We're getting steady requests from rural utilities for an outdoor substation transformer that steps 35 kV down to 10.5 kV. Please design us an oil-immersed, three-phase power transformer: 3,150 kVA, 50 Hz, Yd11, cooled by natural oil and air flow. Impedance must be 7%, within a tenth, because it will share load with existing units. Keep total losses under 30 kW at full load, oil rise within 60 K and winding rise within 65 K. It must pass 200 kV impulse on the high side and 75 kV on the low side, and live through a 2 second short circuit. Bare live parts need 320 mm of air on the 35 kV side and 120 mm on the other, with 810 mm of creepage on the 35 kV side. Oil will run anywhere from -25 to 90 °C and mustn't touch outside air.

One person should be able to trim the ratio by ±5% in 2.5% steps, unit dead, without opening the oil, and padlock the setting. Bring the gas, low-oil and temperature signals to one weatherproof box; the alarm circuits are 220 V DC, 1 A. The core's insulation must be testable from outside. It travels full of oil with its radiators off, so stay within 3.3 x 2.3 x 3.2 m and 8.5 t. It stands on rails at 1,070 mm centres. The utility hangs on eight radiators, each 480 mm wide with pipes 1,000 mm apart; their flanges are 150 mm square with four 18 mm holes on a 160 mm circle. A radiator has to come off without draining the tank.

We'd build about 150 a year, as a middle-priced product. We're a plate-welding and coil-winding shop. There's no money for large press tools or moulds, and nobody should have to work down inside a tank, so core and coils must be finished in the open.

---

## What the brief loads onto the machine

At 3,150 kVA the 35 kV line carries 52 A. The 10.5 kV windings are in delta and carry 100 A each. With 7% impedance a terminal short circuit drives 52/0.07 = 740 A through the high-voltage (HV) side, fourteen times rated current, and the coils push hard against their ends. The tank has to carry oil pressure, a full-weight lift and 115 K of oil temperature swing.

## Iron and copper in a 310 mm circle

I set 25 V per turn. The low-voltage (LV) coil then has 10,500/25 = 420 turns, and the HV phase 808 on its middle tap. A round coil resists short-circuit forces best, so the limb should fill a circle. A square limb in a 310 mm circle holds about 48,000 mm² and would need 2.4 T, beyond saturation. Six packets of strip, 300 to 110 mm wide, give 69,500 mm². At 97% steel that is 25/(4.44 x 50 x 0.0674) = 1.67 T, which suits 0.27 mm grain-oriented steel with mitred joints.

Both windings run near 3 A/mm². Resistance loss is about 22 kW at 75 °C: 420 turns of 1.18 m in 33.7 mm² strip, and 808 turns of 1.59 m in 17.9 mm². At 4 A/mm² it would reach about 30 kW, and iron and stray losses would break the 30 kW limit.

The gap between the windings sets the impedance. It is 25 mm: two 10 mm oil ducts and a 5 mm barrier. With radial builds of 38.5 and 43 mm and a height of 626 mm, the leakage formula gives about 7.2%.

## Holding the coils in a short circuit

I estimate an axial thrust of 100 kN per coil. Four M16 jack screws per limb press the windings with 25 kN each, through steel cups and a 56 mm pressboard end ring. They are drawn up after drying, when the insulation has shrunk. Eight M16 tie rods join the upper and lower yoke clamps. The inner ones carry up to about 49 kN, or 313 MPa on 157 mm², so they are class 8.8. Beech wedges support the LV coil from the limb every 45 degrees.

The taps leave the HV coil at mid-height. The LV layers have an 86 mm gap opposite them, so that the ampere-turns stay balanced along the limb.

## Changing taps without opening the oil

Bolted links under a hand hole would be cheapest, but they mean lowering and exposing the oil. I use a rotary off-circuit switch under the cover. Each phase has six fixed contacts, and a pair of sprung copper rings bridges two neighbours. Five places, 15 degrees apart, cut 20 turns a step: 20/808 = 2.5%. The shaft is glass-epoxy, so the stainless spindle and the steel knob can be earthed. A 200 mm lever carries a sprung index pin, and a padlock passes lever and index plate only on a tap.

## Room for the oil to swell

About 1,800 litres of oil swell by 1,800 x 0.00075 x 115 = 155 litres. A tank sealed at 20 °C with a gas cushion would need some 1.2 m³ of gas to stay below 35 kPa. That adds 0.7 m of tank and leaves the bushing tails in gas instead of oil. I choose a conservator, a 460 mm drum 1,690 mm long. A rubber air cell inside keeps the breather's air off the oil. Over the float's range the cell's volume changes by about 175 litres, so the radiators may add up to 200 litres of oil.

Over the middle of the cover and 320 mm clear of the HV terminals, the drum would bar the crane from the lifting lugs, and its pipework would reach about 3.1 m, close to the limit. So it lies across one end, on two arms. Drum and oil weigh about 4.3 kN at 0.68 m from the wall, which puts some 15 MPa in each 247 mm deep web. The pipe to the drum rises at 2 degrees, so gas from a fault collects in the relay.

## A tank from two bent plates

Four flat walls need four corner seams. Two U-bent walls of 7.94 mm S355 need two, and both lie behind ribs. The worst panel is in the end wall, 697 mm high between floor and belt. The relief valve opens at 35 kPa; with 1.4 m of oil the panel sees 47 kPa, and 0.43 x 0.047 x 697²/7.94² gives about 156 MPa.

Each long wall has four pairs of radiator ports at 513 mm pitch, which leaves 33 mm between radiators. Every port has its own butterfly valve with tapped holes, so it stays tight on the tank when the radiator comes off.

The cover closes on steel stops that let its 6 mm gasket squeeze by a fifth. Core and coils go into the tank hanging from the cover, so their connections are made in the open; inside, they stand on the floor. Two lugs lift about 4.7 t, 23 kN each. Shear in the 15 mm above each hole is about 40 MPa.

## Bushings and core earth

Porcelain bushings stand 540 mm apart on the HV side and 392 mm on the LV side. Split aluminium clamps hold them, and feet under the clamps limit the gasket's squeeze. The core is insulated from its clamps and earthed once, through a small bushing and a copper link on the cover. Taking off the link lets the insulation be tested.

## How 150 a year are made

Plate parts are laser cut, bent and welded, and need no dies. Stems and most bosses are turned. Core strip is slit and sheared, then stacked by hand. Coils are wound on paper cylinders. The bushings' bodies are turned from clay and need no mould; only their small porcelain caps are pressed. The switch's deck and rotor are milled from laminate, and drill jigs set the holes that must line up. The terminal flags are small brass investment castings.

I buy the valves, gas relay, relief valve, level gauge, thermometer, air cell, stand-off insulators, index plunger, terminals, hinges, lock and fasteners.

## Order of assembly

Tank, cover and conservator are welded and painted. The lower yoke and limbs are stacked and clamped, and the coils lowered on. The LV leads are brazed before the upper yoke is laced in. The tap switch is built on a bench and put up through its boss. The cover is bolted to the active part, the leads are connected, and all is dried and pressed. It goes into the tank over four floor pins. Valves, conservator, earth bar and terminal box follow, then oil.

## Check against the brief

- **Size:** met, about 2.96 x 2.02 x 2.88 m over breather pipe and rain hood, within 3.3 x 2.3 x 3.2 m.
- **Mass:** estimated at 7.4 t with oil; to be weighed.
- **Impedance:** 7.2% by calculation; to be tested.
- **Losses:** about 26 kW, of which 4 kW for iron and stray loss is an estimate; to be tested.
- **Temperature rises and both impulse levels:** to be tested.
- **Short circuit:** the copper warms by about 23 K in 2 s at 42 A/mm². Mechanical strength is to be tested.
- **Air gaps:** met, against 320 and 120 mm. The tightest on the HV side is about 360 mm, from a bushing cap to the oil riser; the LV side has over 200 mm.
- **HV creepage:** met, about 1,150 mm against 810.
- **Taps and padlock:** met, 40/808 = ±5% in five places, with about 50 N at the grip.
- **Oil range and air:** the range is to be checked, as the radiators must hold no more than 200 litres; the air cell separates oil and air.
- **Yd11 connection, signals, core test, rails and radiators:** met for the connection (start A to finish B, B to C, C to A), the core test (the link comes off) and the radiators (eight pairs of ports 1,000 mm apart, four 18 mm holes on 160 mm). The signals reach the box, whose weather seal is to be tested; the gas and oil-level contacts are bought for 220 V, 1 A, and the maker must confirm DC. The skid pairs stand at 1,070 mm centres, but a rail that runs along them and is under 138 mm wide would enter their gap and needs sole plates; the buyer must give its width.
- **Cost:** not costed.

These weak spots stay open. Full vacuum would put about 340 MPa in the end wall, against a yield of 355, so filling must stop near half an atmosphere unless the wall gets another rib. At the float's lowest position, meant for -25 °C, its centre is only about 4 mm above the lower edge of the standpipe's side holes, so the filling level matters and the holes must move down. The yoke clamp's flange reaches an estimated 293 MPa under the jack screws, also against 355; what short-circuit thrust adds must be worked out, and ribs welded beside the screws if it passes yield. The switch can stop midway between two taps; the operator must turn it until the lock drops in. Energised midway, the HV winding is open and arcs in the oil, which could burst the tank or set the oil alight. So an engraved stainless plate, 74 x 22 mm, is welded on the lever: switch off before turning, and padlock it on a tap before switching on. It only warns; nothing bars the supply from a switch left midway. Before release the lock needs a contact that keeps the breaker open, and the buyer must agree to wire it.

design.py (build123d, millimetres) builds the pieces and their assembly, and ends with product, the parts list, where each made piece names the folder of its shop programs. Its other words: bodies: what moves as one, the first standing still; joins: how the copies of a body hold; joints: a tree, each at 0 in the pose drawn; stops: copies that meet at the end of a range; loops: pins that close a linkage; couples: gears, screws, belts and cables; followers: pushed along until they touch; springs: their two ends; order: each copy with the way it comes from, and how far; show: about six seconds of the product at work; yearly: how many are made in a year; spec: the ratings, loads, sizes and flows of such a product; unit: two parts of one bought reducer or screw; harnesses: wires and cables with their ends, holds and runs, cut to length; fills: oil, gas, sand, potting or vacuum in a vessel, not drawn. Part 1 of 6:

FILE: design.py
"""Three-phase oil-immersed power transformer, 3150 kVA, 35/10.5 kV, with conservator; radiator and breather ports blanked for transport."""

from collections import defaultdict
from math import asin, atan2, cos, degrees, hypot, radians, sin, sqrt, tan

from build123d import *


# ---------------------------------------------------------------- stock and standard parts
PLATE_2, PLATE_3, PLATE_5, PLATE_6, PLATE_8, PLATE_10, PLATE_13, PLATE_16, PLATE_19 = 1.9, 3.42, 4.76, 6.35, 7.94, 9.53, 12.7, 15.88, 19.05
GASKET, SQUEEZE, COVER_GASKET = 3, 1, 6  # nitrile sheet: a flange's gap, how much thicker its gasket is cut, and the cover's as cut
PORT_SEAL, PIPE_SEAL, DRUM_SEAL, GAUGE_SEAL = (130, 106, 90), (96, 76, 60), (500, 480, 467), (120, 106, 96)  # outside and bore of a ring gasket, and the inside of its groove
SEAL_PLAY, LAND_INSET = 0.5, 2  # a groove over its gasket; a raised face stops short of its flange's rim
UNDER_LAND = PLATE_16 - GASKET  # what is left of a plate on which such a face is machined
STUD_WELD_D, STUD_WELD_H = 14, 4.5  # room for the collar of an M10 weld stud
WELD_GAP = 0.4  # a pipe's hole over the pipe
ACROSS_FLATS = {5: 8, 6: 10, 8: 13, 10: 16, 12: 18, 16: 24, 20: 30}
HEAD_H = {6: 4, 8: 5.3, 10: 6.4, 12: 7.5, 16: 10, 20: 12.5}
NUT_H, THIN_NUT_H, LOCK_NUT_H = {5: 4.7, 6: 5.2, 8: 6.8, 10: 8.4, 12: 10.8, 16: 14.8, 20: 18}, {8: 4, 12: 6}, {6: 7}
WASHER = {5: (10, 5.3, 1), 6: (12, 6.4, 1.6), 8: (16, 8.4, 1.6), 10: (20, 10.5, 2), 16: (30, 17, 3)}
SPRING_WASHER = {8: (18, 8.4, 2), 10: (23, 10.5, 2.5), 12: (29, 13, 3), 16: (39, 17, 4)}  # DIN 6796; their cone is left off
FLANGE_NUT = {10: (15, 10, 21.8, 1.5), 12: (18, 12, 26, 1.8), 16: (24, 16, 34.5, 2.4), 20: (30, 20, 42.8, 3)}  # DIN 6923: flats, height, flange and its edge; the locking teeth are left off
TOOTH_WASHER, TOOTH_DEPTH, TOOTH_GAP, WASHER_TEETH = 0.8, 1.2, 1.2, 12  # captive under an earthing nut, pressed flat
WAVE_WASHER, WAVE_ROOM = 0.5, 0.8  # DIN 137: its strip, and the gap that the door stay's is pressed into
SPRING_PIN_WALL, SPRING_PIN_SLOT = {5: 0.5, 6: 0.75}, 0.6  # ISO 13337, as fitted; free, they are 0.4 to 0.7 larger than their drilled holes
LUG_PALM, LUG_T, LUG_FLAT, LUG_NECK, LUG_L, LUG_BARREL, LUG_BORE = {8: 16, 10: 18, 16: 26}, 2, 19, 25, 40, 10, 7  # tubular lugs for 25 mm2; a ring spanner passes the barrel
CLEAR = {5: 5.5, 6: 6.6, 8: 9, 10: 11, 12: 14, 16: 18, 20: 22}
PITCH, FINE = {5: 0.8, 6: 1, 8: 1.25, 10: 1.5, 12: 1.75, 16: 2, 20: 2.5}, 1.5  # plugs, glands and pockets have the fine pitch
DRILL_POINT, JIG_POINT, EDGE = 140, 118, 0.5  # EDGE: the chamfer on a turned corner
PLUG_D, PLUG_THREAD, PLUG_DRILLED = 20, 17, 21
PLUGS = {20: (14, 25, 4, 19, 8), 36: (16, 42, 5, 24, 11)}  # DIN 910: thread length, collar and its height, flats and their height
SEAL_RINGS = {6: (10, 1), 20: (26, 1.5), 36: (42, 2), 48: (55, 2)}  # DIN 7603

# ---------------------------------------------------------------- tank
TANK_L, TANK_W, TANK_CORNER, WALL = 1794, 970, 20, PLATE_8  # the wall bears 0.35 bar over the oil's head
END_X, SIDE_Y = TANK_L / 2, TANK_W / 2
LEDGE, LEDGE_CORNER = 63, 15  # floor, belt, ribs and rim stand out this far
DECK_L, DECK_W = TANK_L + 2 * LEDGE, TANK_W + 2 * LEDGE
SKID_GAUGE, SKID_L, SKID_H, SKID_FLANGE, SKID_GAP, SKID_HOLE_Y = 1070, 1640, 127, 50.8, 138, 760
FLOOR_TOP = SKID_H + PLATE_13
BELT_Z, RIB_PITCH, SNIPE = 843, 570, 15  # ribs and gussets lose an inner corner, where a weld and the rain pass
BELT_SHORT = END_X - TANK_CORNER - RIB_PITCH - PLATE_16 / 2
RIM_TOP = 1565
RIM_UNDER = RIM_TOP - PLATE_16
STOP_W, STOP_SHORT = PLATE_8, 30  # bars that limit the cover gasket's squeeze
COVER_GASKET_W = 25  # from the rim's inner edge
COVER_UNDER = RIM_TOP + PLATE_5
COVER_TOP = COVER_UNDER + PLATE_13
RIM_BOLT_PITCH, RIM_BOLT_OUT, RIM_BOLTS_SIDE, RIM_BOLTS_END = 95, 35, 20, 10
BOND_X, BOND_W, BOND_END, BOND_OFF, BOND_BEND = -760, 30, 16, 6, 3  # strap from cover to rim
HOOK_X, HOOK_REACH, HOOK_H, HOOK_NOSE, HOOK_THROAT, HOOK_THROAT_AT = 488, 120, 198, 91, 50, (66, -61)
HOOK_FLARE, HOOK_HEEL, HOOK_CORNER = 6, 16, 10
PAD_X, PAD_Y, PAD_W, PAD_H, PAD_CORNER = -940, -352, 100, 80, 12
PAD_HOLE, PAD_PITCH, PAD_HOLE_DOWN = 14.3, 44.45, 55  # NEMA two-hole pad
SUMP_Y, SUMP_D, SUMP_L, SUMP_DROP, SUMP_HOLE_X, SUMP_BORE, SUMP_INLET = -199, 38.1, 110, 16, -868, 14, 12
SUMP_REACH = DECK_L / 2 + SUMP_HOLE_X
CARRIER_Y, CARRIER_Z, CARRIER_W, CARRIER_H, CARRIER_OFF = -147, 1230, 172, 260, 25
CARRIER_HOLE, CARRIER_PITCH, THIN_BEND = 5, (142, 210), 4
TIE_PIN_Y, TIE_PIN_Z, TIE_PIN_D, TIE_PIN_L, TIE_PIN_WAIST, TIE_PIN_RIM, TIE_PIN_CONES = -18, 1157, 15.5, 25, 8.5, 3, (4, 2)

# ---------------------------------------------------------------- radiator ports: radiator seat, 150 square, four 18 on 160, pipe 88.9
PORT_PITCH, PORT_LOW, PORT_RISE, PORTS_A_SIDE = 513, 438, 1000, 4  # for eight radiators of nine panels, 480 wide
PORT_PIPE, PORT_PIPE_WALL, PORT_OUT = 88.9, 4, 81
DN80 = dict(size=150, corner=12, circle=160, hole=18)
PORT_VALVE_T, PORT_VALVE_BORE, PORT_STUD_L, PORT_STUD_END = 44, 76, 130, 175
GUSSET_H, GUSSET_T, GUSSET_NOSE, GUSSET_TIP, LUG_DROOP = 80, PLATE_10, 20, 6, 20
SPINDLE_Z = 9  # the spindle lies by the inner face, so that the disc turns behind a blank
SPINDLE_D, SPINDLE_FOOT, VALVE_DISC_T = 10, 10, 4
VALVE_GLAND_D, VALVE_GLAND_L, VALVE_SHOULDER_W, VALVE_SHOULDER_H, VALVE_LABEL = 24, 18, 48, 10, (30, 48, 0.6)
VALVE_HEAD_L, VALVE_COLLAR, VALVE_FLATS, VALVE_STOP, VALVE_PLAY = 20, 10, 17, 4, 0.1
LEVER_L, LEVER_W, LEVER_T, SHUTOFF_BORE = 70, 16, 6, 50

# ---------------------------------------------------------------- oil pipes and drain
OIL_PIPE, OIL_PIPE_WALL, OIL_BEND = 60.3, 3.9, 92
OIL_BORE = OIL_PIPE - 2 * OIL_PIPE_WALL
DN50 = dict(size=120, corner=16, circle=125, hole=14)
DRAIN_Y, DRAIN_Z, DRAIN_OUT, DRAIN_L = -65, 186, 80, 130
DRAIN_BORE, DRAIN_PLUG, DRAIN_LIFT, DRAIN_STEM, DRAIN_LEAD, DRAIN_BONNET = 32, 38, 32, 14, 4, 100
DRAIN_TURNS = 360 * DRAIN_LIFT / DRAIN_LEAD
DRAIN_BULB, DRAIN_CAP, WHEEL_D, WHEEL_UP = 84, 84, 98, 144
CAST_FLANGE, SAMPLER_Z = 12, 215
RISER_X, RISER_JOINT_Z, RISER_KNEE_Z, PIPE_SLOPE = -810, 1682, 2033, 2
RISER_SEAM = 155  # from the knee to the butt weld behind the bend
RISER_RUN, RELAY_L, SHUTOFF_T, STANDPIPE = 240, 185, 34, 75  # relay, valve and standpipe
STANDPIPE_HOLE, STANDPIPE_HOLE_DOWN = 25, 25  # oil passes here when the air cell lies on the pipe's mouth
RELAY_NECK, RELAY_BORE, RELAY_CHAMBER, RELAY_WALL, RELAY_FOOT, RELAY_LID, RELAY_LID_Z, RELAY_LID_T = 62, 50, 94, 6, -68, 112, 62, 12
RELAY_HEAD, RELAY_HEAD_AT, RELAY_GLAND, RELAY_WINDOW = (150, 44, 60), (25, 86, 110), (78, 38, 110), (52, 26)
FEED_START, FEED_SEAM_Z = RISER_RUN + RELAY_L + SHUTOFF_T + 3 * GASKET, 2200

# ---------------------------------------------------------------- conservator
DRUM_X, DRUM_Z, DRUM_R, DRUM_L, DRUM_WALL = -1578, 2485, 230, 1690, PLATE_3
POST_W, POST_FLANGE, POST_Y, POST_BEND, POST_TOP = 375, 110, 432, 6, 1990
POST_BOLT_PITCH, POST_BOLT_IN = 136, 84
ARM_DEPTH, ARM_KNEE, ARM_WEB_L, ARM_TIP = 247, 493, 850, 5
ARM_L = -DRUM_X + POST_W / 2 - DECK_L / 2
LID_D, LID_CIRCLE, LID_BOLTS, LID_LAND_INSET = 572, 520, 20, 10
LID_Y = -DRUM_L / 2 - GASKET - PLATE_10  # outer face of the end plate
EYE_Y, EYE_UP, EYE_D, EYE_HOLE = 410, 268, 60, 28
HOOD_L, HOOD_W, HOOD_R, HOOD_SLOPE, HOOD_BEND, HOOD_EAVE, HOOD_CROWN = 312, 250, 125, 52, 3, -35, 30
GAUGE_DOWN, GAUGE_HOLE, GAUGE_D, GAUGE_BODY, GAUGE_L, GAUGE_BEZEL, GAUGE_CIRCLE = 165, 96, 160, 112, 132, 20, 138
DIAL_D, DIAL_Z, DIAL_TICKS, POINTER_ANGLE, GAUGE_GLAND = 118, 120, 21, -60, (48, -74, 98)
GLASS_D, GLASS_Z, GLASS_T, COLLAR_DOWN, COLLAR_D, COLLAR_T = DIAL_D + 8, GAUGE_L - 5, 3, 4, 8, 2  # the bezel's lip keeps the glass in, and a collar under the dial the pointer
FLOAT_PIVOT, FLOAT_ARM, FLOAT_D, GAUGE_RATIO = 55, 460, 70, 8
FLOAT_ANGLE, FLOAT_FALL, FLOAT_RISE = 12, 14.5, 23  # the arm with oil at 20 C, and its way to -25 C and to 90 C
VENT_D, VENT_WALL, VENT_BEND, VENT_TOP, VENT_OUT, VENT_END = 38.1, 3, 100, 374, 370, -104
VENT_NECK_TOP = 264
VENT_ROUND = dict(size=130, corner=None, circle=100, hole=11)
VENT_SQUARE = dict(size=95, corner=10, circle=95, hole=11)
STAY_Z, STAY_H, STAY_OUT, U_BOLT_SPAN, U_BOLT_LEG = -20, 40, 425, 46.2, 40
FILLER_Y, FILLER_TILT, BOSS_H, BOSS_SUNK = 650, 10, 25, 6  # the filler also lets the air out from round the cell
FILLER_D, FILLER_THREAD, DRUM_DRAIN_D, DRUM_DRAIN_Y, DRUM_DRAIN_L = 50.8, 36, 31.75, -64, 120
CELL_L, CELL_R, CELL_SKIN, CELL_FOLD, CELL_END, CELL_NECK, CELL_NECK_WALL = 1560, 216, 1.5, 25, 20, 50, 3  # the air cell
CELL_FLOOR = FLOAT_ARM * sin(radians(FLOAT_ANGLE + FLOAT_RISE)) - GAUGE_DOWN + FLOAT_D / 2  # on the hottest oil, with the float under it
CELL_TAB_W, CELL_TAB_T, CELL_EYE, CELL_EYE_Y, CELL_EYE_Z = 44, 5, 20, CELL_L / 2 + 25, 172
CELL_HOOK_R, CELL_HOOK_W, CELL_HOOK_TIP, CELL_HOOK_FOOT = 9, 8, 12, 45

# ---------------------------------------------------------------- bushings; heights from the underside of the shoulder
SEAT_GASKET, SHOULDER_H, CLAMP_LIFT, CLAMP_TOP, CLAMP_FOOT_W, CLAMP_BEVEL, CLAMP_PLAY, BUSHING_STUD_L = 4, 20, 4, 30, 30, 2, 2, 50
SEAT_GASKET_W, LIP_PLAY, CUSHION_SLIT = 16, 3, 1
SEAT_TOP = COVER_TOP + PLATE_6
SEAT_Z = SEAT_TOP + SEAT_GASKET
STEM_D, STEM_BAR, STEM_HOLE, STEM_SEAL, STEM_SEAL_D, STEM_TAIL, STEM_SPARE, STEM_LEAD = 12, 12.7, 13, 4, 30, 50, 10, 1.25
HV_CAP_D, HV_CAP_H, HV_CAP_SKIRT, HV_CAP_RECESS, HV_CAP_ROUND = 68, 38, 6, 57, 14
CAP_GASKET_D, CAP_GASKET_BORE, BLEED_Z, BLEED_FLAT, BLEED_THREAD, BLEED_SCREW_L = 32, 17, 12, 33, 12, 10
BOND_SPRING_D, BOND_SPRING_WIRE, BOND_SPRING_FREE, BOND_SPRING_COILS = 4.5, 0.5, 22, 12
BOND_SPRING_L = BLEED_FLAT + SEAL_RINGS[6][1] - BLEED_SCREW_L - STEM_BAR / 2
CAP_D, CAP_H, CAP_SKIRT, CAP_RECESS, CAP_ROUND = 42, 20, 2, 33, 4  # the porcelain cap
CUSHION_T, CAP_WASHER_D, CAP_WASHER_H, CAP_WASHER_BEVEL = 1, 30, 5, 2
CAP_STACK = STEM_SEAL + CAP_H + CUSHION_T + CAP_WASHER_H
SHOULDER_ROUND, SHED_TIP, SHED_ROUND, SHED_CROWN = 2, 6.5, 2.5, 10  # the top shed's crown rises at this angle
THROAT_D, THROAT_L, THROAT_CONE, TAIL_BEVEL, TAIL_GROOVE, TAIL_GROOVE_R, TAIL_GROOVE_PITCH = 15, 35, 15, 3, 5, 8, 24
TAIL_WASHER, TAIL_WASHER_W, TAIL_WASHER_CORNER, TAIL_SPIGOT, TAIL_PLAY, SLEEVE_D, SLEEVE_BORE, SLEEVE_L = 8, 26, 4, 4, 1.5, 25, 12.8, 570
TAIL_KEY, KEY_PLAY = 4, 1  # a tail washer lies so deep in its porcelain's slot, and the stem's collar as deep in the washer
STEM_COLLAR, STEM_COLLAR_H, STEM_COLLAR_BORE, STEM_COLLAR_PLAY = 19.05, 15, 12.8, 0.25
PALM_DOWN = TAIL_WASHER - TAIL_KEY + STEM_COLLAR_H  # under the porcelain's foot
HV_PITCH, HV_Y = 540, 315
LV_PITCH, LV_Y = 392, -365
CORE_BUSHING_AT = (-825, -352)
HV = dict(
    body=128, shoulder=160, tail=78, tail_l=165, grooves=5, bore=44, neck=55, top=470, metal_cap=STEM_SEAL + HV_CAP_H, stem_top=596,
    sheds=13, shed_from=85, shed_pitch=29.5, shed_d=(197, 174), shed_root=11, droop=12, hole=82, circle=186, studs=6, clamp=214,
)
LV = dict(
    body=60, shoulder=98, tail=70, tail_l=115, grooves=3, bore=26, neck=38, top=240, metal_cap=0, stem_top=319,
    sheds=5, shed_from=96, shed_pitch=29, shed_d=(130, 108), shed_root=10, droop=4, hole=74, circle=123, studs=4, clamp=150,
)  # tank hole 24/250
CORE = dict(
    body=56, shoulder=76, tail=42, tail_l=75, grooves=0, bore=22, neck=38, top=178, metal_cap=0, stem_top=245,
    sheds=3, shed_from=82, shed_pitch=36, shed_d=(108, 108), shed_root=16, droop=4, hole=46, circle=100, studs=4, clamp=126,
)
FLAG_W, FLAG_H, FLAG_T, FLAG_SHIFT, FLAG_HOLE, FLAG_PITCH, FLAG_CORNER = 50, 60, 8, 12, 9, 26, 7
BARREL_W, BARREL_H, BARREL_EAR, BARREL_CORNER, BARREL_THREAD, BARREL_DRILLED, BARREL_GRIP = 24, 34, 30, 4, 25, 28, 22
PINCH_X, PINCH_Z, SLIT_W, SLIT_H, FLAG_STOCK, FLAG_FACED = -17, 12, 2, 30, 1, BARREL_H + 2

# ---------------------------------------------------------------- fittings on the cover, core earth
LUG_X, LUG_W, LUG_H, LUG_HOLE, LUG_CORNER = 287.5, 80, 58, 28, 34
COVER_BEAM_L, COVER_BEAM_H, COVER_BEAM_END, COVER_BEAM_TAPER = 244, 36, 16, 50  # under each lug
RELIEF_AT, RELIEF_D, RELIEF_H, RELIEF_THREAD, RELIEF_BOSS = (788, -380), 90, 97, 48, 101.6
POCKETS = (-790, -245), (-790, -111)  # for the resistance thermometer, and for a glass one
POCKET_D, POCKET_UP, POCKET_DOWN, PROBE_HEAD_Z = 31.75, 40, 110, 52
POCKET_CAP_D, POCKET_CAP_H, POCKET_CAP_ROUND, POCKET_CAP_THREAD = 25, 26, 5, 13
POCKET_TUBE, POCKET_BORE, POCKET_FLOOR = 20, 15, 12
BAR_X, BAR_W, BAR_BEND, BAR_FOOT_Z, BAR_HOLDS_Z = -878, 30, 6, 172, (410, 1203)
INSULATOR_D, INSULATOR_L, INSULATOR_END, INSULATOR_CORE, INSULATOR_RIB_D, INSULATOR_RIBS, INSULATOR_INSERT = 62, 150, 32, 47, 58, 6, 20
WALL_STUB, STUB_D, STUB_THREAD = 35, 19.05, 17
BAR_TOP, LINK_CRANK, BAR_END_HOLES = 1782, 70, (15, 45)
LINK_Z = SEAT_Z + CORE["top"] + CAP_STACK + NUT_H[12]
COVER_STUB = BAR_TOP - PLATE_5 - INSULATOR_L - COVER_TOP
BAR_Y, BAR_TOP_Y = -SIDE_Y - WALL_STUB - INSULATOR_L, -505
LINK_L = hypot(CORE_BUSHING_AT[0] - BAR_X, CORE_BUSHING_AT[1] - BAR_TOP_Y)

# ---------------------------------------------------------------- terminal box; x to the right, y up, z out from its back
BOX_OFF, BOX_Y, BOX_Z, BOX_W, BOX_H, BOX_D = 98, 221, 680, 416, 610, 214
BOX_SHEET, BOX_BACK, BOX_BEND, BACK_BEND, BOX_VENT, BOX_VENT_UP = 1.52, 2.66, 2, 3, 8.3, 100
EAR_OUT, EAR_BOLT_X, EAR_BOLT_Y, EAR_H, EAR_CORNER = 46, 238, (38, 240), 320, 5
BRACKET_W, BRACKET_HOLE, BRACKET_L, BRACKET_BEND, BRACKET_EARTH, BOX_LUG_DROOP = 50, 78, 105, 12, 22, 55
DOOR_H, DOOR_Y, DOOR_D, DOOR_GAP, DOOR_LAP, DOOR_SWING = 417, 73, 17, 1.6, 25, 110
DOOR_FACE = BOX_D + DOOR_GAP + DOOR_D
ROOF_LIP, ROOF_OUT, OPENING_CORNER = 15, 2, 6
DOOR_SEAL_T, DOOR_SEAL_IN, DOOR_SEAL_CORNERS = 25, (8, 20), (14, 4)  # its outer and its inner edge
HINGE_L, HINGE_PITCH, HINGE_OFF, HINGE_KNUCKLE, HINGE_LEAF_T, HINGE_PIN = 56, 252, 5, 9, 2, 5
HINGE_AT = (BOX_W / 2 + HINGE_OFF, BOX_D + DOOR_GAP - HINGE_OFF)
LOCK_CAM, LOCK_BARREL, LOCK_FLATS, LOCK_L = 45, 19, 16, 20
LOCK_X = -(BOX_W / 2 - DOOR_LAP - LOCK_CAM + 8)
GLAND_Y, GLAND_X, GLAND_HOLE, CONDUIT_D = 195, (70, 15, -40), 25.3, 14  # gland hole M25
DOUBLER_L, DOUBLER_W, DOOR_BAR_W = 400, 90, 12  # behind the hinges
DOOR_RIB_L, DOOR_RIB_OUT, DOOR_RIB_DOWN, DOOR_RIB_HOLE, ANCHOR_W, ANCHOR_L = 340, 32, 22, 20, 30, BOX_W - 2 * BOX_SHEET - PLATE_5
DOOR_STAY_Y, DOOR_STAY_W, DOOR_STAY_SLOT = -92, 20, 8.5
STAY_PIN_D, STAY_PIN_FLATS, STAY_PIN_HEAD, STAY_PIN_THREAD, STAY_PIN_NECK = 8, 15.875, 5, 14, PLATE_3 + WAVE_ROOM
STAY_PIVOT, STAY_ANCHOR = Vector(93, DOOR_FACE - BOX_SHEET - DOOR_RIB_HOLE), Vector(30, 178)  # x and z of its pins on the door and in the box
STAY_SHUT, STAY_OPEN = (((STAY_PIVOT - HINGE_AT).rotate(Axis.Z, -angle) + HINGE_AT - STAY_ANCHOR).length for angle in (0, DOOR_SWING))
DOOR_STUD_AT, BOX_STUD_AT, RING_D, RING_T, RING_L, RING_BARREL, RING_BORE = (165, -20), (-20, 160), 11, 1, 16, 6, 4.2  # the door's earth lead
RIB_TIE_X, ANCHOR_TIE_X = 140, 165  # its cable ties
RING_MOUTH = (RING_L, 0, (RING_BARREL + RING_T) / 2)
BRIDGE_Y, BRIDGE_L, BRIDGE_W, BRIDGE_H, TIE_X, TIE_SLOT, OUTLET_Z = 115, 170, 16, 52, (38, 4, -32), (3, 7), 70
RAIL_HOOK, TERMINAL_MOUTH = 5.5, 17.3
RAIL_Y, RAIL_L, RAIL_H, RAIL_STUD_X, CORES, TERMINAL_W, TERMINAL_H, END_STOP_W = -20, 200, 7.5, 87.5, 5, 6.2, 47.7, 9  # DIN rail
TERMINALS = CORES * len(GLAND_X)
CLIP_X, CLIP_Z, CLIP_OFF, CLIP_REACH, CLIP_L, CLIP_W, CLIP_HOLE, CLIP_HOLE_X = -1546, 1817, 38, 34, 42, 16, 6, 24
RISER_TIE_Z, RISER_TIE_ANGLE, BRACKET_TIE_X, BRACKET_TIE_ANGLE = 1840, 230, -928, 120
LOOP_NEAR_X, LOOP_FAR_X, LOOP_EYE, LOOP_W = -1082, -1010, 10, 10  # eyes for cable ties

# ---------------------------------------------------------------- core and coils
HZ, CORE_STRIP = 50, 0.27
PHASES = "CBA"  # along x; seen from the HV side, A is on the left
LV_WINDING = dict(turns=420, wire=[9.5, 3.55], volts=10500, amps=100)  # in delta; eight layers of paper-covered strip, with a duct after the fourth
HV_WINDING = dict(turns=424, wire=[8, 2.24], volts=10600, amps=52)  # half of a phase, in star: twelve double discs of 32 turns, and two of 20 for the taps
PACKETS = [(300, 78), (280, 132), (250, 182), (215, 224), (170, 260), (110, 290)]  # strip width, stack over it: a 310 circle
CORE_W, CORE_STACK = PACKETS[0][0], PACKETS[-1][1]
LIMB_PITCH, WINDOW_H, YOKE_LOW = 575, 750, 319
LIMB_L = WINDOW_H + CORE_W  # between the yokes' middles
YOKE_HIGH = YOKE_LOW + LIMB_L
FRAME_L, FRAME_H, FRAME_FLANGE, FRAME_WALL, YOKE_PAD = 1736, 203.2, 76.2, 12.7, 3
FRAME_Y = CORE_STACK / 2 + YOKE_PAD
FRAME_W = 2 * (FRAME_Y + FRAME_FLANGE)
ROD_Y, ROD_X, TIE_ROD_L = 192, (-845, -LIMB_PITCH / 2, LIMB_PITCH / 2, 845), 1300  # class 8.8; a short circuit thrusts each coil against its clamps with 100 kN
PILLAR_W, PILLAR_D, PILLAR_WALL, PILLAR_CORNER, PILLAR_L = 38.1, FRAME_FLANGE - FRAME_WALL, 6.35, 9.5, FRAME_H - 2 * FRAME_WALL - 1
ROD_TUBE_D, ROD_TUBE_BORE, ROD_TUBE_L = 25, 17, LIMB_L - FRAME_H - 4  # short of the upper clamp
JACK_X, JACK_Y, JACK_L = 135, 185, 80  # four M16 screws press each coil after drying, 25 kN each at 60 N m, and are drawn up in turn with the tie rods; they have 10 of travel left
CUP_D, CUP_H, CUP_FLOOR, CUP_BORE, CUP_ROUND = 50.8, 18, 12, 20, 4
YOKE_STUD_X, YOKE_STUD_Z, YOKE_STUD_L, YOKE_PAD_L, YOKE_PAD_H = 775, 45, 380, 1620, 195  # each stud is drawn to 15 kN, 60 N m
BAND_X, BAND_W, BAND_T = 185, 40, 3  # a band in each window, beside the middle limb; cured, it pulls with 15 kN
END_BLOCK_W, END_BLOCK_H, END_BLOCK_L, END_BLOCK_BORE = 2 * (YOKE_STUD_X - LIMB_PITCH) - CORE_W, 150, CORE_STACK - 6, 20.5
FOOT_X, FOOT_W, FOOT_L = (-SKID_GAUGE / 2, 0, SKID_GAUGE / 2), 100, 620
PIN_Y, PIN_D, PIN_H, PIN_CONE, PIN_TIP, PIN_HOLE, PIN_SINK = 265, 25.4, 45, 20, 10, 27, 46
FOOT_PAD, FOOT_PAD_OUT, FOOT_CORNER = 2, 5, 10
CRADLE_H = YOKE_LOW - FRAME_H / 2 - FLOOR_TOP - FOOT_PAD - PLATE_19
CRADLE_STEPS = [(stack + 1, (wide - FRAME_H) / 2) for wide, stack in reversed(PACKETS) if wide > FRAME_H]  # width and depth
DISCS, DISC_H, DISC_DUCT, TAP_BREAK = 14, 18, 4, 18  # double discs in each half of an HV coil; the tap switch bridges the break between the halves
DISC_PITCH = DISC_H + DISC_DUCT
HALF_H = DISCS * DISC_PITCH - DISC_DUCT
COIL_H = 2 * HALF_H + TAP_BREAK
DISC_LEVELS = [base + k * DISC_PITCH for base in (0, HALF_H + TAP_BREAK) for k in range(DISCS)]
END_RING_H, OIL_WAY_H, OIL_WAY_W, STICKS = 56, 18, 40, 16
BAY = 360 / STICKS  # from one spacer column to the next
PRESS_ROOM, BARRIER_OVER, FORMER_OVER = 6, 30, 10  # all but windings and key spacers stop so far short of an end ring; barrier and core cylinder stand so far past the copper
BARRIER_GROOVE_W, BARRIER_GROOVE_H = 8, BARRIER_OVER + PRESS_ROOM
FORMER_H, STICK_L = COIL_H + 2 * FORMER_OVER, COIL_H - 2 * PRESS_ROOM
CROSSOVER_W, CROSSOVER_T, TAP_BAY, TAP_LEAD_PITCH = 24, 3, 270 + BAY, 18  # crossovers and taps lie between two spacer columns
LAYER_DUCT, LAYER_STRIP_W = 5, 12
LV_SKIP = 86  # the LV layers have no turns opposite the taps, so that the ampere-turns balance along the limb
LV_HALF = (COIL_H - LV_SKIP) / 2
COIL_Z = (YOKE_LOW + YOKE_HIGH - COIL_H) / 2
BEAM_L, BEAM_W, BEAM_Y = 320, 70, 185
BEAM_H = COIL_Z - END_RING_H - YOKE_LOW - FRAME_H / 2
FORMER_R, FORMER_T, INNER_DUCT, LV_BUILD, DUCT, BARRIER_T, HV_BUILD = 158, 3, 7.5, 38.5, 10, 5, 43  # the core cylinder passes the limb's corners by 2.7
STICK_W, STICK_BEVEL, LADDER_PAPER, WEDGE_W = 12, 3, 0.5, 40  # ladders and wedges are planed to fit as the coils go on
LV_R = FORMER_R + FORMER_T + INNER_DUCT
LAYER_DUCT_R = LV_R + LV_BUILD / 2
BARRIER_R = LV_R + LV_BUILD + DUCT
HV_R = BARRIER_R + BARRIER_T + DUCT
COIL_R = HV_R + HV_BUILD
END_RING_R, END_RING_BORE = COIL_R + 3, 330  # the barrier centres it; the LV coil's oil comes and goes along the limb
SPACER_W, SPACER_REACH = 25, DUCT + HV_BUILD
SPACER_BACK = DUCT - HV_R + sqrt(HV_R**2 - (SPACER_W / 2) ** 2)  # the discs lie on its two edges
BOARD_W, BOARD_H, BOARD_CORNER = 320, 730, 15
LV_STRIP_W, LV_STRIP_T = LV_WINDING["wire"]
LEAD_OUTS = {"start": (LV_R + LV_STRIP_T, 270), "finish": (LV_R + LV_BUILD, 270 + BAY)}  # outer face and angle of the LV strip's ends
LEAD_OUT_L, LEAD_OUT_LAP, LEAD_HOLE, LEAD_HOLE_IN = 90, 16, 24, 6
PALM_L, PALM_W, PALM_CORNER, PALM_LEAD = 80, 30, 14, 28
CLEAT_X, CLEAT_W, CLEAT_FROM, CLEAT_TO, CLEAT_BOLT = 230, 40, FRAME_Y + 10, 440, 13
CLEAT_BORES = {275: 12, 310: 12, 370: 27, 415: 27}  # from the core's middle: bore; 28 of oil at least lies between HV and LV leads
HANGER_Y, HANGER_W, HANGER_BOLT_Z, HANGER_END, HANGER_CORNER, HANGER_SLOT = FRAME_Y + PLATE_16, 80, 1522, 35, 20, 10
EAR_Y = FRAME_Y - WASHER[16][2]  # a washer, picked to suit the core's stack, lies between ear and hanger
FRAME_STUD_X, COVER_STUD_X = -110, -190  # the lead that earths the clamps

# ---------------------------------------------------------------- off-circuit tap switch; heights from the cover's top
TAP_AT, TAP_TURN, LEVER_TURN = (592, -345), 30, 15  # a gap between two phases faces the yoke clamp; the lever swings clear of the relief valve
TAP_STEP, TAP_PLACES = 15, 5
TAP_SWING = TAP_STEP * (TAP_PLACES - 1) / 2
TAP_BOSS_D, TAP_BOSS_H, TAP_CIRCLE, TAP_BOSS_THREAD, TAP_BOSS_DRILLED = 101.6, 19, 86, 10, 13
TAP_RECESS, TAP_SPIGOT, TAP_GASKET_BORE, TAP_WELL, TAP_LEDGE, TAP_FIT = 72, 2, 60, 57, 8, 0.2  # the flange closes on the boss, over the gasket in its recess
TAP_GASKET_Z = TAP_BOSS_H - TAP_SPIGOT - GASKET
TAP_FLANGE_T, TAP_NECK, TAP_NECK_TOP, TAP_LEAD_IN = 6, 30, 45, (0.6, 1.7)
TAP_FACE = TAP_BOSS_H + TAP_FLANGE_T
TAP_TUBE, TAP_TUBE_BORE, TAP_DEPTH, TUBE_THREAD, TUBE_DRILLED, TUBE_VENT, TUBE_VENT_Z = 60, 28, 100, 22, 26, 6, -15
TUBE_CIRCLE = (TAP_TUBE + TAP_TUBE_BORE) / 2
TAP_SPINDLE, TAP_COLLAR, TAP_TAIL, TAP_TAIL_L, TAP_SPINDLE_TOP, TAP_FLOAT, TAP_PLAY = 14, 18, 16, 24, 70, 1, 0.08
TAP_COLLAR_H = TAP_BOSS_H - TAP_SPIGOT - TAP_FLOAT
TAP_SEAL, TAP_CORD, TAP_GROOVE, TAP_SEALS_Z = 11, 1.8, 2.5, (27, 35)
TAP_SHAFT, TAP_JOURNAL, TAP_SEAT, TAP_DROP, REAMED = 25, 22, 19, 2, 0.5  # with the knob off, the shaft drops onto the deck
CROSS_PIN, PIN_OFFSET, KNOB_PIN_Z, TAIL_PIN_Z = 5, 1.2, 60, -12  # pins and peg lie off the axis, so that lever and rotor go on in one way only
KNOB_D, KNOB_FOOT, KNOB_TOP, KNOB_ROUND, KNOB_SKIRT, KNOB_BORE_TOP = 55, 33, 80, 6, 32, 71
TAP_LEVER_R, TAP_LEVER_W = 200, 26  # a step takes 8 N m, about 50 N at the grip
WARNING_L, WARNING_W, WARNING_CORNER, WARNING_R = 74, 22, 3, 153  # on the lever, outside the padlock's hole
INDEX_R, INDEX_HOLE, PADLOCK_R, PADLOCK_HOLE, TAP_STOP_R, TAP_STOP_D = 72, 6.5, 98, 11, 85, 6
QUADRANT_R, QUADRANT_ANGLE, QUADRANT_CORNER = 110, 48, 8
TAP_LOCK_D, TAP_LOCK_THREAD, TAP_LOCK_HEAD, TAP_LOCK_PIN, TAP_LOCK_TRAVEL, TAP_LOCK_KNOB, TAP_LOCK_GAP = 12, 20, (14, 7), 6, 6, (25, 24), 0.5  # index plunger M12 x 1.5
DECK_D, DECK_T, DECK_BORE, DECK_SLOT, DECK_SLOT_FROM, DECK_CORNER = 176, 12, TAP_JOURNAL + 0.5, 30, 34, 6  # 47 of oil and 88 of surface lie between two phases
DECK_UNDER, DECK_BOLT_HOLE = TAP_SPIGOT - TAP_DEPTH - DECK_T, 8.2
CONTACT_R, CONTACT_D, CONTACT_TRACK, CONTACT_TAPER, CONTACT_L, CONTACT_CRIMP = 78, 12, 39, 5, 64, 16
CONTACT_NECK, CONTACT_NECK_L, CONTACT_STUD, CONTACT_HOLE = 7, 10, 20, 7.1
CONTACT_ANGLES = [120 * phase + TAP_STEP * (k - TAP_PLACES / 2) for phase in range(3) for k in range(TAP_PLACES + 1)]
ROLLER_D, ROLLER_H, ROLLER_BORE, ROLLER_ROUND, ROLLER_PLAY = 22, 6, 4.2, 1.5, 0.5
ROLLER_R = CONTACT_R * cos(radians(TAP_STEP / 2)) - sqrt(((ROLLER_D + CONTACT_D) / 2) ** 2 - (CONTACT_R * sin(radians(TAP_STEP / 2))) ** 2)
ROTOR_D, ROTOR_T, ROTOR_ARM, ROTOR_ROOT, ROTOR_TOP = 141, 16, 20, 55, DECK_UNDER - 12
PEG_D, PEG_L, PEG_DOWN, PEG_HOLE = 6, 38, 6, 6.1
SOCKET_D, PLUNGER_D, PLUNGER_L, PLUNGER_TRAVEL, AXLE_D, AXLE_HOLE, AXLE_WINDOW, AXLE_END = 10, 9.8, 14, 3.3, 4, 4.1, 8, 2
E_CLIP_GROOVE, E_CLIP_D, E_CLIP_T, E_CLIP_MOUTH, E_CLIP_ROOM = 3.2, 7, 0.6, 2.7, 0.7  # DIN 6799
AXLE_GRIP, AXLE_WINDOW_R = ROTOR_T / 2 + ROLLER_PLAY + ROLLER_H, ROLLER_R - PLUNGER_TRAVEL + (AXLE_WINDOW - AXLE_D) / 2
SPRING_D, SPRING_WIRE, SPRING_FREE, SPRING_L, SPRING_COILS = 9, 1.2, 34, 24, 11  # 40 N on a tap, 51 N between two
SPRING_SEAT = ROLLER_R - PLUNGER_L / 2 - SPRING_L

UP = (Align.CENTER, Align.CENTER, Align.MIN)
DOWN = (Align.CENTER, Align.CENTER, Align.MAX)
RISING = Plane((0, 0, 0), x_dir=(1, 0, 0), z_dir=(0, 1, 0))  # for features that stand along +y


# ================================================================ patterns and plain shapes
def row(count, pitch):
    return [(k - (count - 1) / 2) * pitch for k in range(count)]


def polar(radius, angle):
    return radius * cos(radians(angle)), radius * sin(radians(angle))


def bolt_circle(circle, count=4, start=None):
    """Evenly spaced places, astride the x axis unless a first angle is given."""
    return [polar(circle / 2, (180 / count if start is None else start) + 360 * k / count) for k in range(count)]


SIDE_BOLTS = [(x, s * (SIDE_Y + RIM_BOLT_OUT)) for s in (-1, 1) for x in row(RIM_BOLTS_SIDE, RIM_BOLT_PITCH)]
END_BOLTS = [(s * (END_X + RIM_BOLT_OUT), y) for s in (-1, 1) for y in row(RIM_BOLTS_END, RIM_BOLT_PITCH)]
BOND_BOLTS = [(s * BOND_X, -s * (SIDE_Y + RIM_BOLT_OUT)) for s in (1, -1)]
RIM_HOLES = SIDE_BOLTS + END_BOLTS + BOND_BOLTS
BUSHINGS = [("HV", HV, [(x, HV_Y) for x in row(3, HV_PITCH)]), ("LV", LV, [(x, LV_Y) for x in row(3, LV_PITCH)]), ("Earth", CORE, [CORE_BUSHING_AT])]


def turned(profile):
    """A solid of revolution about z from (radius, z) corners."""
    with BuildPart() as part:
        with BuildSketch(Plane.XZ):
            Polygon(*profile, align=None)
        revolve(axis=Axis.Z)
    return part.part


def point_length(d, angle=DRILL_POINT):
    return d / 2 / tan(radians(angle / 2))


def drilled(d, depth, angle=DRILL_POINT):
    """A blind hole, down from z = 0."""
    return turned([(0, 0), (0, -depth - point_length(d, angle)), (d / 2, -depth), (d / 2, 0)])


def tapped(d, pitch, thread_l, depth):
    with BuildPart() as part:
        add(drilled(round(d - pitch, 1), depth))
        Cylinder(d / 2, thread_l, align=DOWN)
    return part.part


def stud_end(d, shoulder, length, pitch=None):
    """The corners of a thread that stands on a shoulder, with its relief and its chamfer."""
    pitch = pitch or PITCH[d]
    r, root, relief, tip = d / 2, d / 2 - 0.8 * pitch, shoulder + 2 * pitch, shoulder + length
    return [(root, shoulder), (root, relief), (r, relief), (r, tip - r + root), (root, tip), (0, tip)]


def boss(outer, inner, length):
    """A threaded socket for welding in; its sealing face is on top."""
    with BuildPart() as part:
        Cylinder(outer / 2, length, align=UP)
        chamfer(part.edges().sort_by(Axis.Z)[-1], 2 * EDGE)
        Cylinder(inner / 2, length, align=UP, mode=Mode.SUBTRACT)
    return part.part


def ring(outer, inner, length):
    with BuildPart() as part:
        with BuildSketch():
            Circle(outer / 2)
            if inner:
                Circle(inner / 2, mode=Mode.SUBTRACT)
        extrude(amount=length)
    return part.part


def plate(length, width, thick, holes=(), hole=0, corner=0):
    with BuildPart() as part:
        with BuildSketch():
            RectangleRounded(length, width, corner) if corner else Rectangle(length, width)
            if holes:
                with Locations(*holes):
                    Circle(hole / 2, mode=Mode.SUBTRACT)
        extrude(amount=thick)
    return part.part


def flange(thick, bore, size, corner=None, circle=0, hole=0, count=4, start=None, sunk=0):
    """A flange, gasket or blank: square with round corners, or round if corner is None."""
    with BuildPart() as part:
        with BuildSketch(Plane.XY.offset(-sunk)):
            RectangleRounded(size, size, corner) if corner else Circle(size / 2)
            if bore:
                Circle(bore / 2, mode=Mode.SUBTRACT)
            if hole:
                with Locations(*bolt_circle(circle, count, start)):
                    Circle(hole / 2, mode=Mode.SUBTRACT)
        extrude(amount=thick)
    return part.part


def gasket(gap, bore, size, inset=1, **face):
    """As cut: the faces that close on the gap squeeze it by a fifth to a quarter."""
    return flange(gap + SQUEEZE, bore, size - 2 * inset, sunk=SQUEEZE / 2, **face)


def ring_gasket(seal):
    outer, bore, _ = seal
    return gasket(GASKET, bore, outer, inset=0)


def land(seal, bore, size, inset=LAND_INSET, **face):
    """A raised face with a groove. It meets the other flange when the gasket is squeezed by a quarter, and takes the rest of the bolts' pull."""
    outer, _, inner = seal
    with BuildPart() as part:
        add(flange(GASKET, bore, size - 2 * inset, **face))
        add(ring(outer + SEAL_PLAY, inner, GASKET), mode=Mode.SUBTRACT)
    return part.part


def bent(middle, thick, radius, width, across=(0, 0, 1)):
    """Sheet bent along the corners of its middle line, with that inside radius; half the width lies to each side."""
    with BuildPart() as part:
        with BuildLine() as path:
            FilletPolyline(*middle, radius=radius + thick / 2)
        with BuildSketch(Plane(middle[0], x_dir=across, z_dir=Vector(middle[1]) - Vector(middle[0]))):
            Rectangle(width, thick)
        sweep(path=path.wire())
    return part.part


def pipe(middle, outer, wall, radius):
    with BuildPart() as part:
        with BuildLine() as path:
            FilletPolyline(*middle, radius=radius)
        with BuildSketch(Plane(middle[0], z_dir=Vector(middle[1]) - Vector(middle[0]))):
            Circle(outer / 2)
            Circle(outer / 2 - wall, mode=Mode.SUBTRACT)
        sweep(path=path.wire())
    return part.part


def hexagon(flats, height, bore=0):
    """A hexagon on z = 0 with its corners turned off."""
    corner, ease = flats / sqrt(3), flats / 16
    with BuildPart() as part:
        with BuildSketch():
            RegularPolygon(corner, 6)
            if bore:
                Circle(bore / 2, mode=Mode.SUBTRACT)
        extrude(amount=height)
        add(turned([(0, 0), (0.48 * flats, 0), (corner + 0.1, ease), (corner + 0.1, height - ease), (0.48 * flats, height), (0, height)]), mode=Mode.INTERSECT)
    return part.part


# ================================================================ standard parts
def make_bolt(d, length):
    with BuildPart() as part:
        add(hexagon(ACROSS_FLATS[d], HEAD_H[d]))
        Cylinder(d / 2, length, align=DOWN)
    return part.part


def make_screw(d, length):
    with BuildPart() as part:
        Cylinder((1.5 * d + 1) / 2, d, align=UP)
        Cylinder(d / 2, length, align=DOWN)
        with BuildSketch(Plane.XY.offset(d)):
            RegularPolygon((d - 1) / 2, 6, major_radius=False)
        extrude(amount=-0.55 * d, mode=Mode.SUBTRACT)
    return part.part


def make_nut(d):
    return hexagon(ACROSS_FLATS[d], NUT_H[d], d)


def make_thin_nut(d):
    return hexagon(ACROSS_FLATS[d], THIN_NUT_H[d], d)


def make_nylon_lock_nut(d):
    with BuildPart() as part:
        add(ring(0.9 * ACROSS_FLATS[d], d, LOCK_NUT_H[d]))
        add(make_nut(d))
    return part.part


def make_flange_nut(d):
    flats, height, across, edge = FLANGE_NUT[d]
    with BuildPart() as part:
        add(turned([(0, 0), (across / 2, 0), (across / 2, edge), (0.45 * flats, 2 * edge), (0, 2 * edge)]))
        add(hexagon(flats, height))
        Hole(d / 2)
    return part.part


def make_lock_washer_nut(d):
    with BuildPart() as part:
        with BuildSketch():
            Circle(WASHER[d][0] / 2)
            Circle(WASHER[d][1] / 2, mode=Mode.SUBTRACT)
            with PolarLocations(WASHER[d][0] / 2, WASHER_TEETH):
                Rectangle(2 * TOOTH_DEPTH, TOOTH_GAP, mode=Mode.SUBTRACT)
        extrude(amount=TOOTH_WASHER)
        with Locations((0, 0, TOOTH_WASHER)):
            add(make_nut(d))
    return part.part


def make_washer(d):
    return ring(*WASHER[d])


def make_spring_washer(d):
    return ring(*SPRING_WASHER[d])


def make_wave_washer(d):
    return ring(*WASHER[d][:2], WAVE_WASHER)


def make_cable_lug(d):
    mouth = Plane((LUG_L, 0, LUG_BARREL / 2 + EDGE), x_dir=(0, 1, 0), z_dir=(1, 0, 0))
    with BuildPart() as part:
        with BuildSketch():
            Circle(LUG_PALM[d] / 2)
            Polygon((0, -LUG_PALM[d] / 2), (LUG_NECK, -LUG_BARREL / 3), (LUG_NECK, LUG_BARREL / 3), (0, LUG_PALM[d] / 2), align=None)
            Circle(WASHER[d][1] / 2, mode=Mode.SUBTRACT)
        extrude(amount=LUG_T)
        with Locations(mouth):
            add(turned([(0, 0), (0, LUG_FLAT - LUG_L), (LUG_BARREL / 3, LUG_FLAT - LUG_L), (LUG_BARREL / 2, LUG_FLAT + LUG_T - LUG_L), (LUG_BARREL / 2, 0)]))
            Cylinder(LUG_BORE / 2, LUG_L - LUG_NECK, align=DOWN, mode=Mode.SUBTRACT)
    return part.part


def make_ring_lug():
    """DIN 46234 6-6."""
    with BuildPart() as part:
        with BuildSketch():
            Circle(RING_D / 2)
            Rectangle(RING_L, RING_BORE, align=(Align.MIN, Align.CENTER))
            Circle(CLEAR[6] / 2, mode=Mode.SUBTRACT)
        extrude(amount=RING_T)
        with Locations(Plane(RING_MOUTH, x_dir=(0, 0, 1), z_dir=(-1, 0, 0))):
            add(ring(RING_BARREL, RING_BORE, RING_BARREL))
    return part.part


def make_stud(d, length):
    with BuildPart() as part:
        Cylinder(d / 2, length, align=DOWN)
        chamfer(part.edges().filter_by(GeomType.CIRCLE), 0.6)
    return part.part


def make_weld_stud(d, length):
    return ring(d, 0, length)

def make_spring_pin(d, length):
    with BuildPart() as part:
        Cylinder(d / 2, length, align=UP)
        chamfer(part.edges().filter_by(GeomType.CIRCLE), SPRING_PIN_WALL[d] / 2)
        Hole(d / 2 - SPRING_PIN_WALL[d])
        Box(d, SPRING_PIN_SLOT, length, align=(Align.MIN, Align.CENTER, Align.MIN), mode=Mode.SUBTRACT)
    return part.part


def make_plug(d):
    length, collar, collar_h, flats, head_h = PLUGS[d]
    with BuildPart() as part:
        Cylinder(d / 2, length, align=DOWN)
        Cylinder(collar / 2, collar_h, align=UP)
        add(hexagon(flats, collar_h + head_h))
    return part.part


def make_sealing_ring(d):
    outer, thick = SEAL_RINGS[d]
    return ring(outer, d + 0.3, thick)


# ================================================================ tank
def make_tank_floor():
    return plate(DECK_L, DECK_W, PLATE_13, [(SUMP_HOLE_X, SUMP_Y)], SUMP_BORE, LEDGE_CORNER)


def tank_wall(outlet, outlet_y, outlet_z):
    """Half of the wall, a U round the -x end; the halves meet behind the middle ribs."""
    x, y, high = END_X - WALL / 2, SIDE_Y - WALL / 2, RIM_TOP - FLOOR_TOP
    with BuildPart() as part:
        with Locations((0, 0, high / 2)):
            add(bent([(0, -y), (-x, -y), (-x, y), (0, y)], WALL, TANK_CORNER - WALL, high))
        with BuildSketch(Plane.XZ):
            with Locations(*[(at, z - FLOOR_TOP) for at in row(PORTS_A_SIDE, PORT_PITCH) if at < 0 for z in (PORT_LOW, PORT_LOW + PORT_RISE)]):
                Circle((PORT_PIPE + WELD_GAP) / 2)
        extrude(amount=SIDE_Y, both=True, mode=Mode.SUBTRACT)
        with BuildSketch(Plane.YZ):
            with Locations((outlet_y, outlet_z - FLOOR_TOP)):
                Circle((outlet + WELD_GAP) / 2)
        extrude(amount=-END_X, mode=Mode.SUBTRACT)
    return part.part


def make_near_wall():
    return tank_wall(OIL_PIPE, DRAIN_Y, DRAIN_Z)


def make_far_wall():
    return tank_wall(DRUM_DRAIN_D, 0, SAMPLER_Z)


def make_rib():
    """Its edge at +x lies on the wall."""
    with BuildPart() as part:
        with BuildSketch() as sketch:
            Rectangle(LEDGE, RIM_UNDER - FLOOR_TOP)
            chamfer(sketch.vertices().group_by(Axis.X)[-1], SNIPE)
        extrude(amount=PLATE_16)
    return part.part


def end_bar(thick, holes=()):
    """The ledge across the -x end, which takes in the wall's two round corners."""
    with BuildPart() as part:
        with BuildSketch():
            RectangleRounded(DECK_L, DECK_W, LEDGE_CORNER)
            RectangleRounded(TANK_L, TANK_W, TANK_CORNER, mode=Mode.SUBTRACT)
            with Locations((-END_X + TANK_CORNER, 0)):
                Rectangle(DECK_L, 2 * DECK_W, align=(Align.MIN, Align.CENTER), mode=Mode.SUBTRACT)
            if holes:
                with Locations(*holes):
                    Circle(CLEAR[12] / 2, mode=Mode.SUBTRACT)
        extrude(amount=thick)
    return part.part


def make_rim_end_bar():
    return end_bar(PLATE_16, RIM_HOLES)


def make_rim_side_bar():
    half = END_X - TANK_CORNER
    return plate(2 * half, LEDGE, PLATE_16, [(x, LEDGE / 2 - RIM_BOLT_OUT) for x, y in RIM_HOLES if y < 0 and abs(x) < half], CLEAR[12])


def make_belt_end_bar():
    return end_bar(PLATE_13)


def make_belt_bar():
    return plate(RIB_PITCH - PLATE_16, LEDGE, PLATE_13)


def make_belt_short_bar():
    return plate(BELT_SHORT, LEDGE, PLATE_13)


def make_side_stop():
    return plate(DECK_L - 2 * STOP_SHORT, STOP_W, PLATE_5)


def make_end_stop():
    return plate(STOP_W, DECK_W - 2 * STOP_SHORT, PLATE_5)


def channel(length, high, wide, wall):
    """A channel along x, its back on y = 0 and its flanges toward +y."""
    with BuildPart() as part:
        with BuildSketch(Plane.YZ):
            Rectangle(wide, high, align=(Align.MIN, Align.CENTER))
            with Locations((wall, 0)):
                Rectangle(wide, high - 2 * wall, align=(Align.MIN, Align.CENTER), mode=Mode.SUBTRACT)
        extrude(amount=length / 2, both=True)
    return part.part


SKID_HOLES = [(x, (SKID_FLANGE + PLATE_6) / 2) for x in row(2, 2 * SKID_HOLE_Y)]


def make_skid_channel():
    with BuildPart() as part:
        add(channel(SKID_L, SKID_H, SKID_FLANGE, PLATE_6))
        with Locations(*SKID_HOLES):
            Cylinder(CLEAR[16] / 2, SKID_H, align=DOWN, mode=Mode.SUBTRACT)  # foundation bolts
    return part.part


def make_skid_end_plate():
    return plate(SKID_GAP, SKID_H - PLATE_6, PLATE_10)


def make_lifting_hook():
    (x, z), r = HOOK_THROAT_AT, HOOK_THROAT / 2
    with BuildPart() as part:
        with BuildSketch() as sketch:
            with BuildLine():
                Polyline((x + r, z), (x + r + HOOK_FLARE, -HOOK_NOSE), (HOOK_REACH, -HOOK_NOSE), (HOOK_REACH, 0), (0, 0), (0, -HOOK_H), (HOOK_HEEL, -HOOK_H), (x - r, z))
                CenterArc((x, z), r, 0, 180)
            make_face()
            fillet(sketch.vertices().group_by(Axis.X)[-1], HOOK_CORNER)
        extrude(amount=PLATE_19)
    return part.part


def make_earth_pad():
    with BuildPart() as part:
        with BuildSketch() as sketch:
            Rectangle(PAD_W, PAD_H, align=(Align.CENTER, Align.MAX))
            fillet(sketch.vertices().group_by(Axis.Y)[0], PAD_CORNER)
            with Locations(*[(x, -PAD_HOLE_DOWN) for x in row(2, PAD_PITCH)]):
                Circle(PAD_HOLE / 2, mode=Mode.SUBTRACT)
        extrude(amount=PLATE_10)
    return part.part


def make_sump_boss():
    """Lies under the floor and drains the last oil; the plug's face is on z = 0."""
    with BuildPart() as part:
        Cylinder(SUMP_D / 2, SUMP_L, align=DOWN)
        chamfer(part.edges().sort_by(Axis.Z)[-1], 2 * EDGE)
        add(tapped(PLUG_D, FINE, PLUG_THREAD, PLUG_DRILLED), mode=Mode.SUBTRACT)
        add(drilled(SUMP_BORE, SUMP_REACH + SUMP_BORE / 2), mode=Mode.SUBTRACT)
        with Locations((0, SUMP_DROP, 0)):
            Box(SUMP_D, SUMP_D, 2 * SUMP_L, align=(Align.CENTER, Align.MIN, Align.CENTER), mode=Mode.SUBTRACT)
        with Locations(Pos(0, 0, -SUMP_REACH) * RISING.location):
            Cylinder(SUMP_INLET / 2, SUMP_D, align=UP, mode=Mode.SUBTRACT)
    return part.part


def make_plate_carrier():
    """Carries the rating plate clear of the warm wall."""
    y, z = (CARRIER_H - PLATE_3) / 2, CARRIER_OFF - PLATE_3 / 2
    with BuildPart() as part:
        add(bent([(0, -y, 0), (0, -y, z), (0, y, z), (0, y, 0)], PLATE_3, THIN_BEND, CARRIER_W, across=(1, 0, 0)))
        with GridLocations(*CARRIER_PITCH, 2, 2):
            Cylinder(CARRIER_HOLE / 2, CARRIER_OFF, align=UP, mode=Mode.SUBTRACT)
    return part.part


def make_box_bracket():
    z = BOX_OFF - PLATE_6 / 2
    with BuildPart() as part:
        add(bent([(-PLATE_6 / 2, 0, 0), (-PLATE_6 / 2, 0, z), (-BRACKET_L, 0, z)], PLATE_6, BRACKET_BEND, BRACKET_W, across=(0, 1, 0)))
        with Locations((-BRACKET_HOLE, 0, 0)):
            Cylinder(CLEAR[10] / 2, BOX_OFF, align=UP, mode=Mode.SUBTRACT)
        with Locations((0, 0, BRACKET_EARTH)):
            Cylinder(CLEAR[8] / 2, 3 * PLATE_6, rotation=(0, 90, 0), mode=Mode.SUBTRACT)
    return part.part


def make_tie_pin():
    r, waist, head, (low, high) = TIE_PIN_D / 2, TIE_PIN_WAIST / 2, TIE_PIN_L - TIE_PIN_RIM, TIE_PIN_CONES
    return turned([(0, 0), (r, 0), (r, TIE_PIN_RIM), (waist, TIE_PIN_RIM + low), (waist, head - high), (r, head), (r, TIE_PIN_L), (0, TIE_PIN_L)])


def insulator_stub(length):
    r = STUB_D / 2
    return turned([(0, 0), (r, 0), (r, length - EDGE), (r - EDGE, length), *stud_end(10, length, STUB_THREAD)])
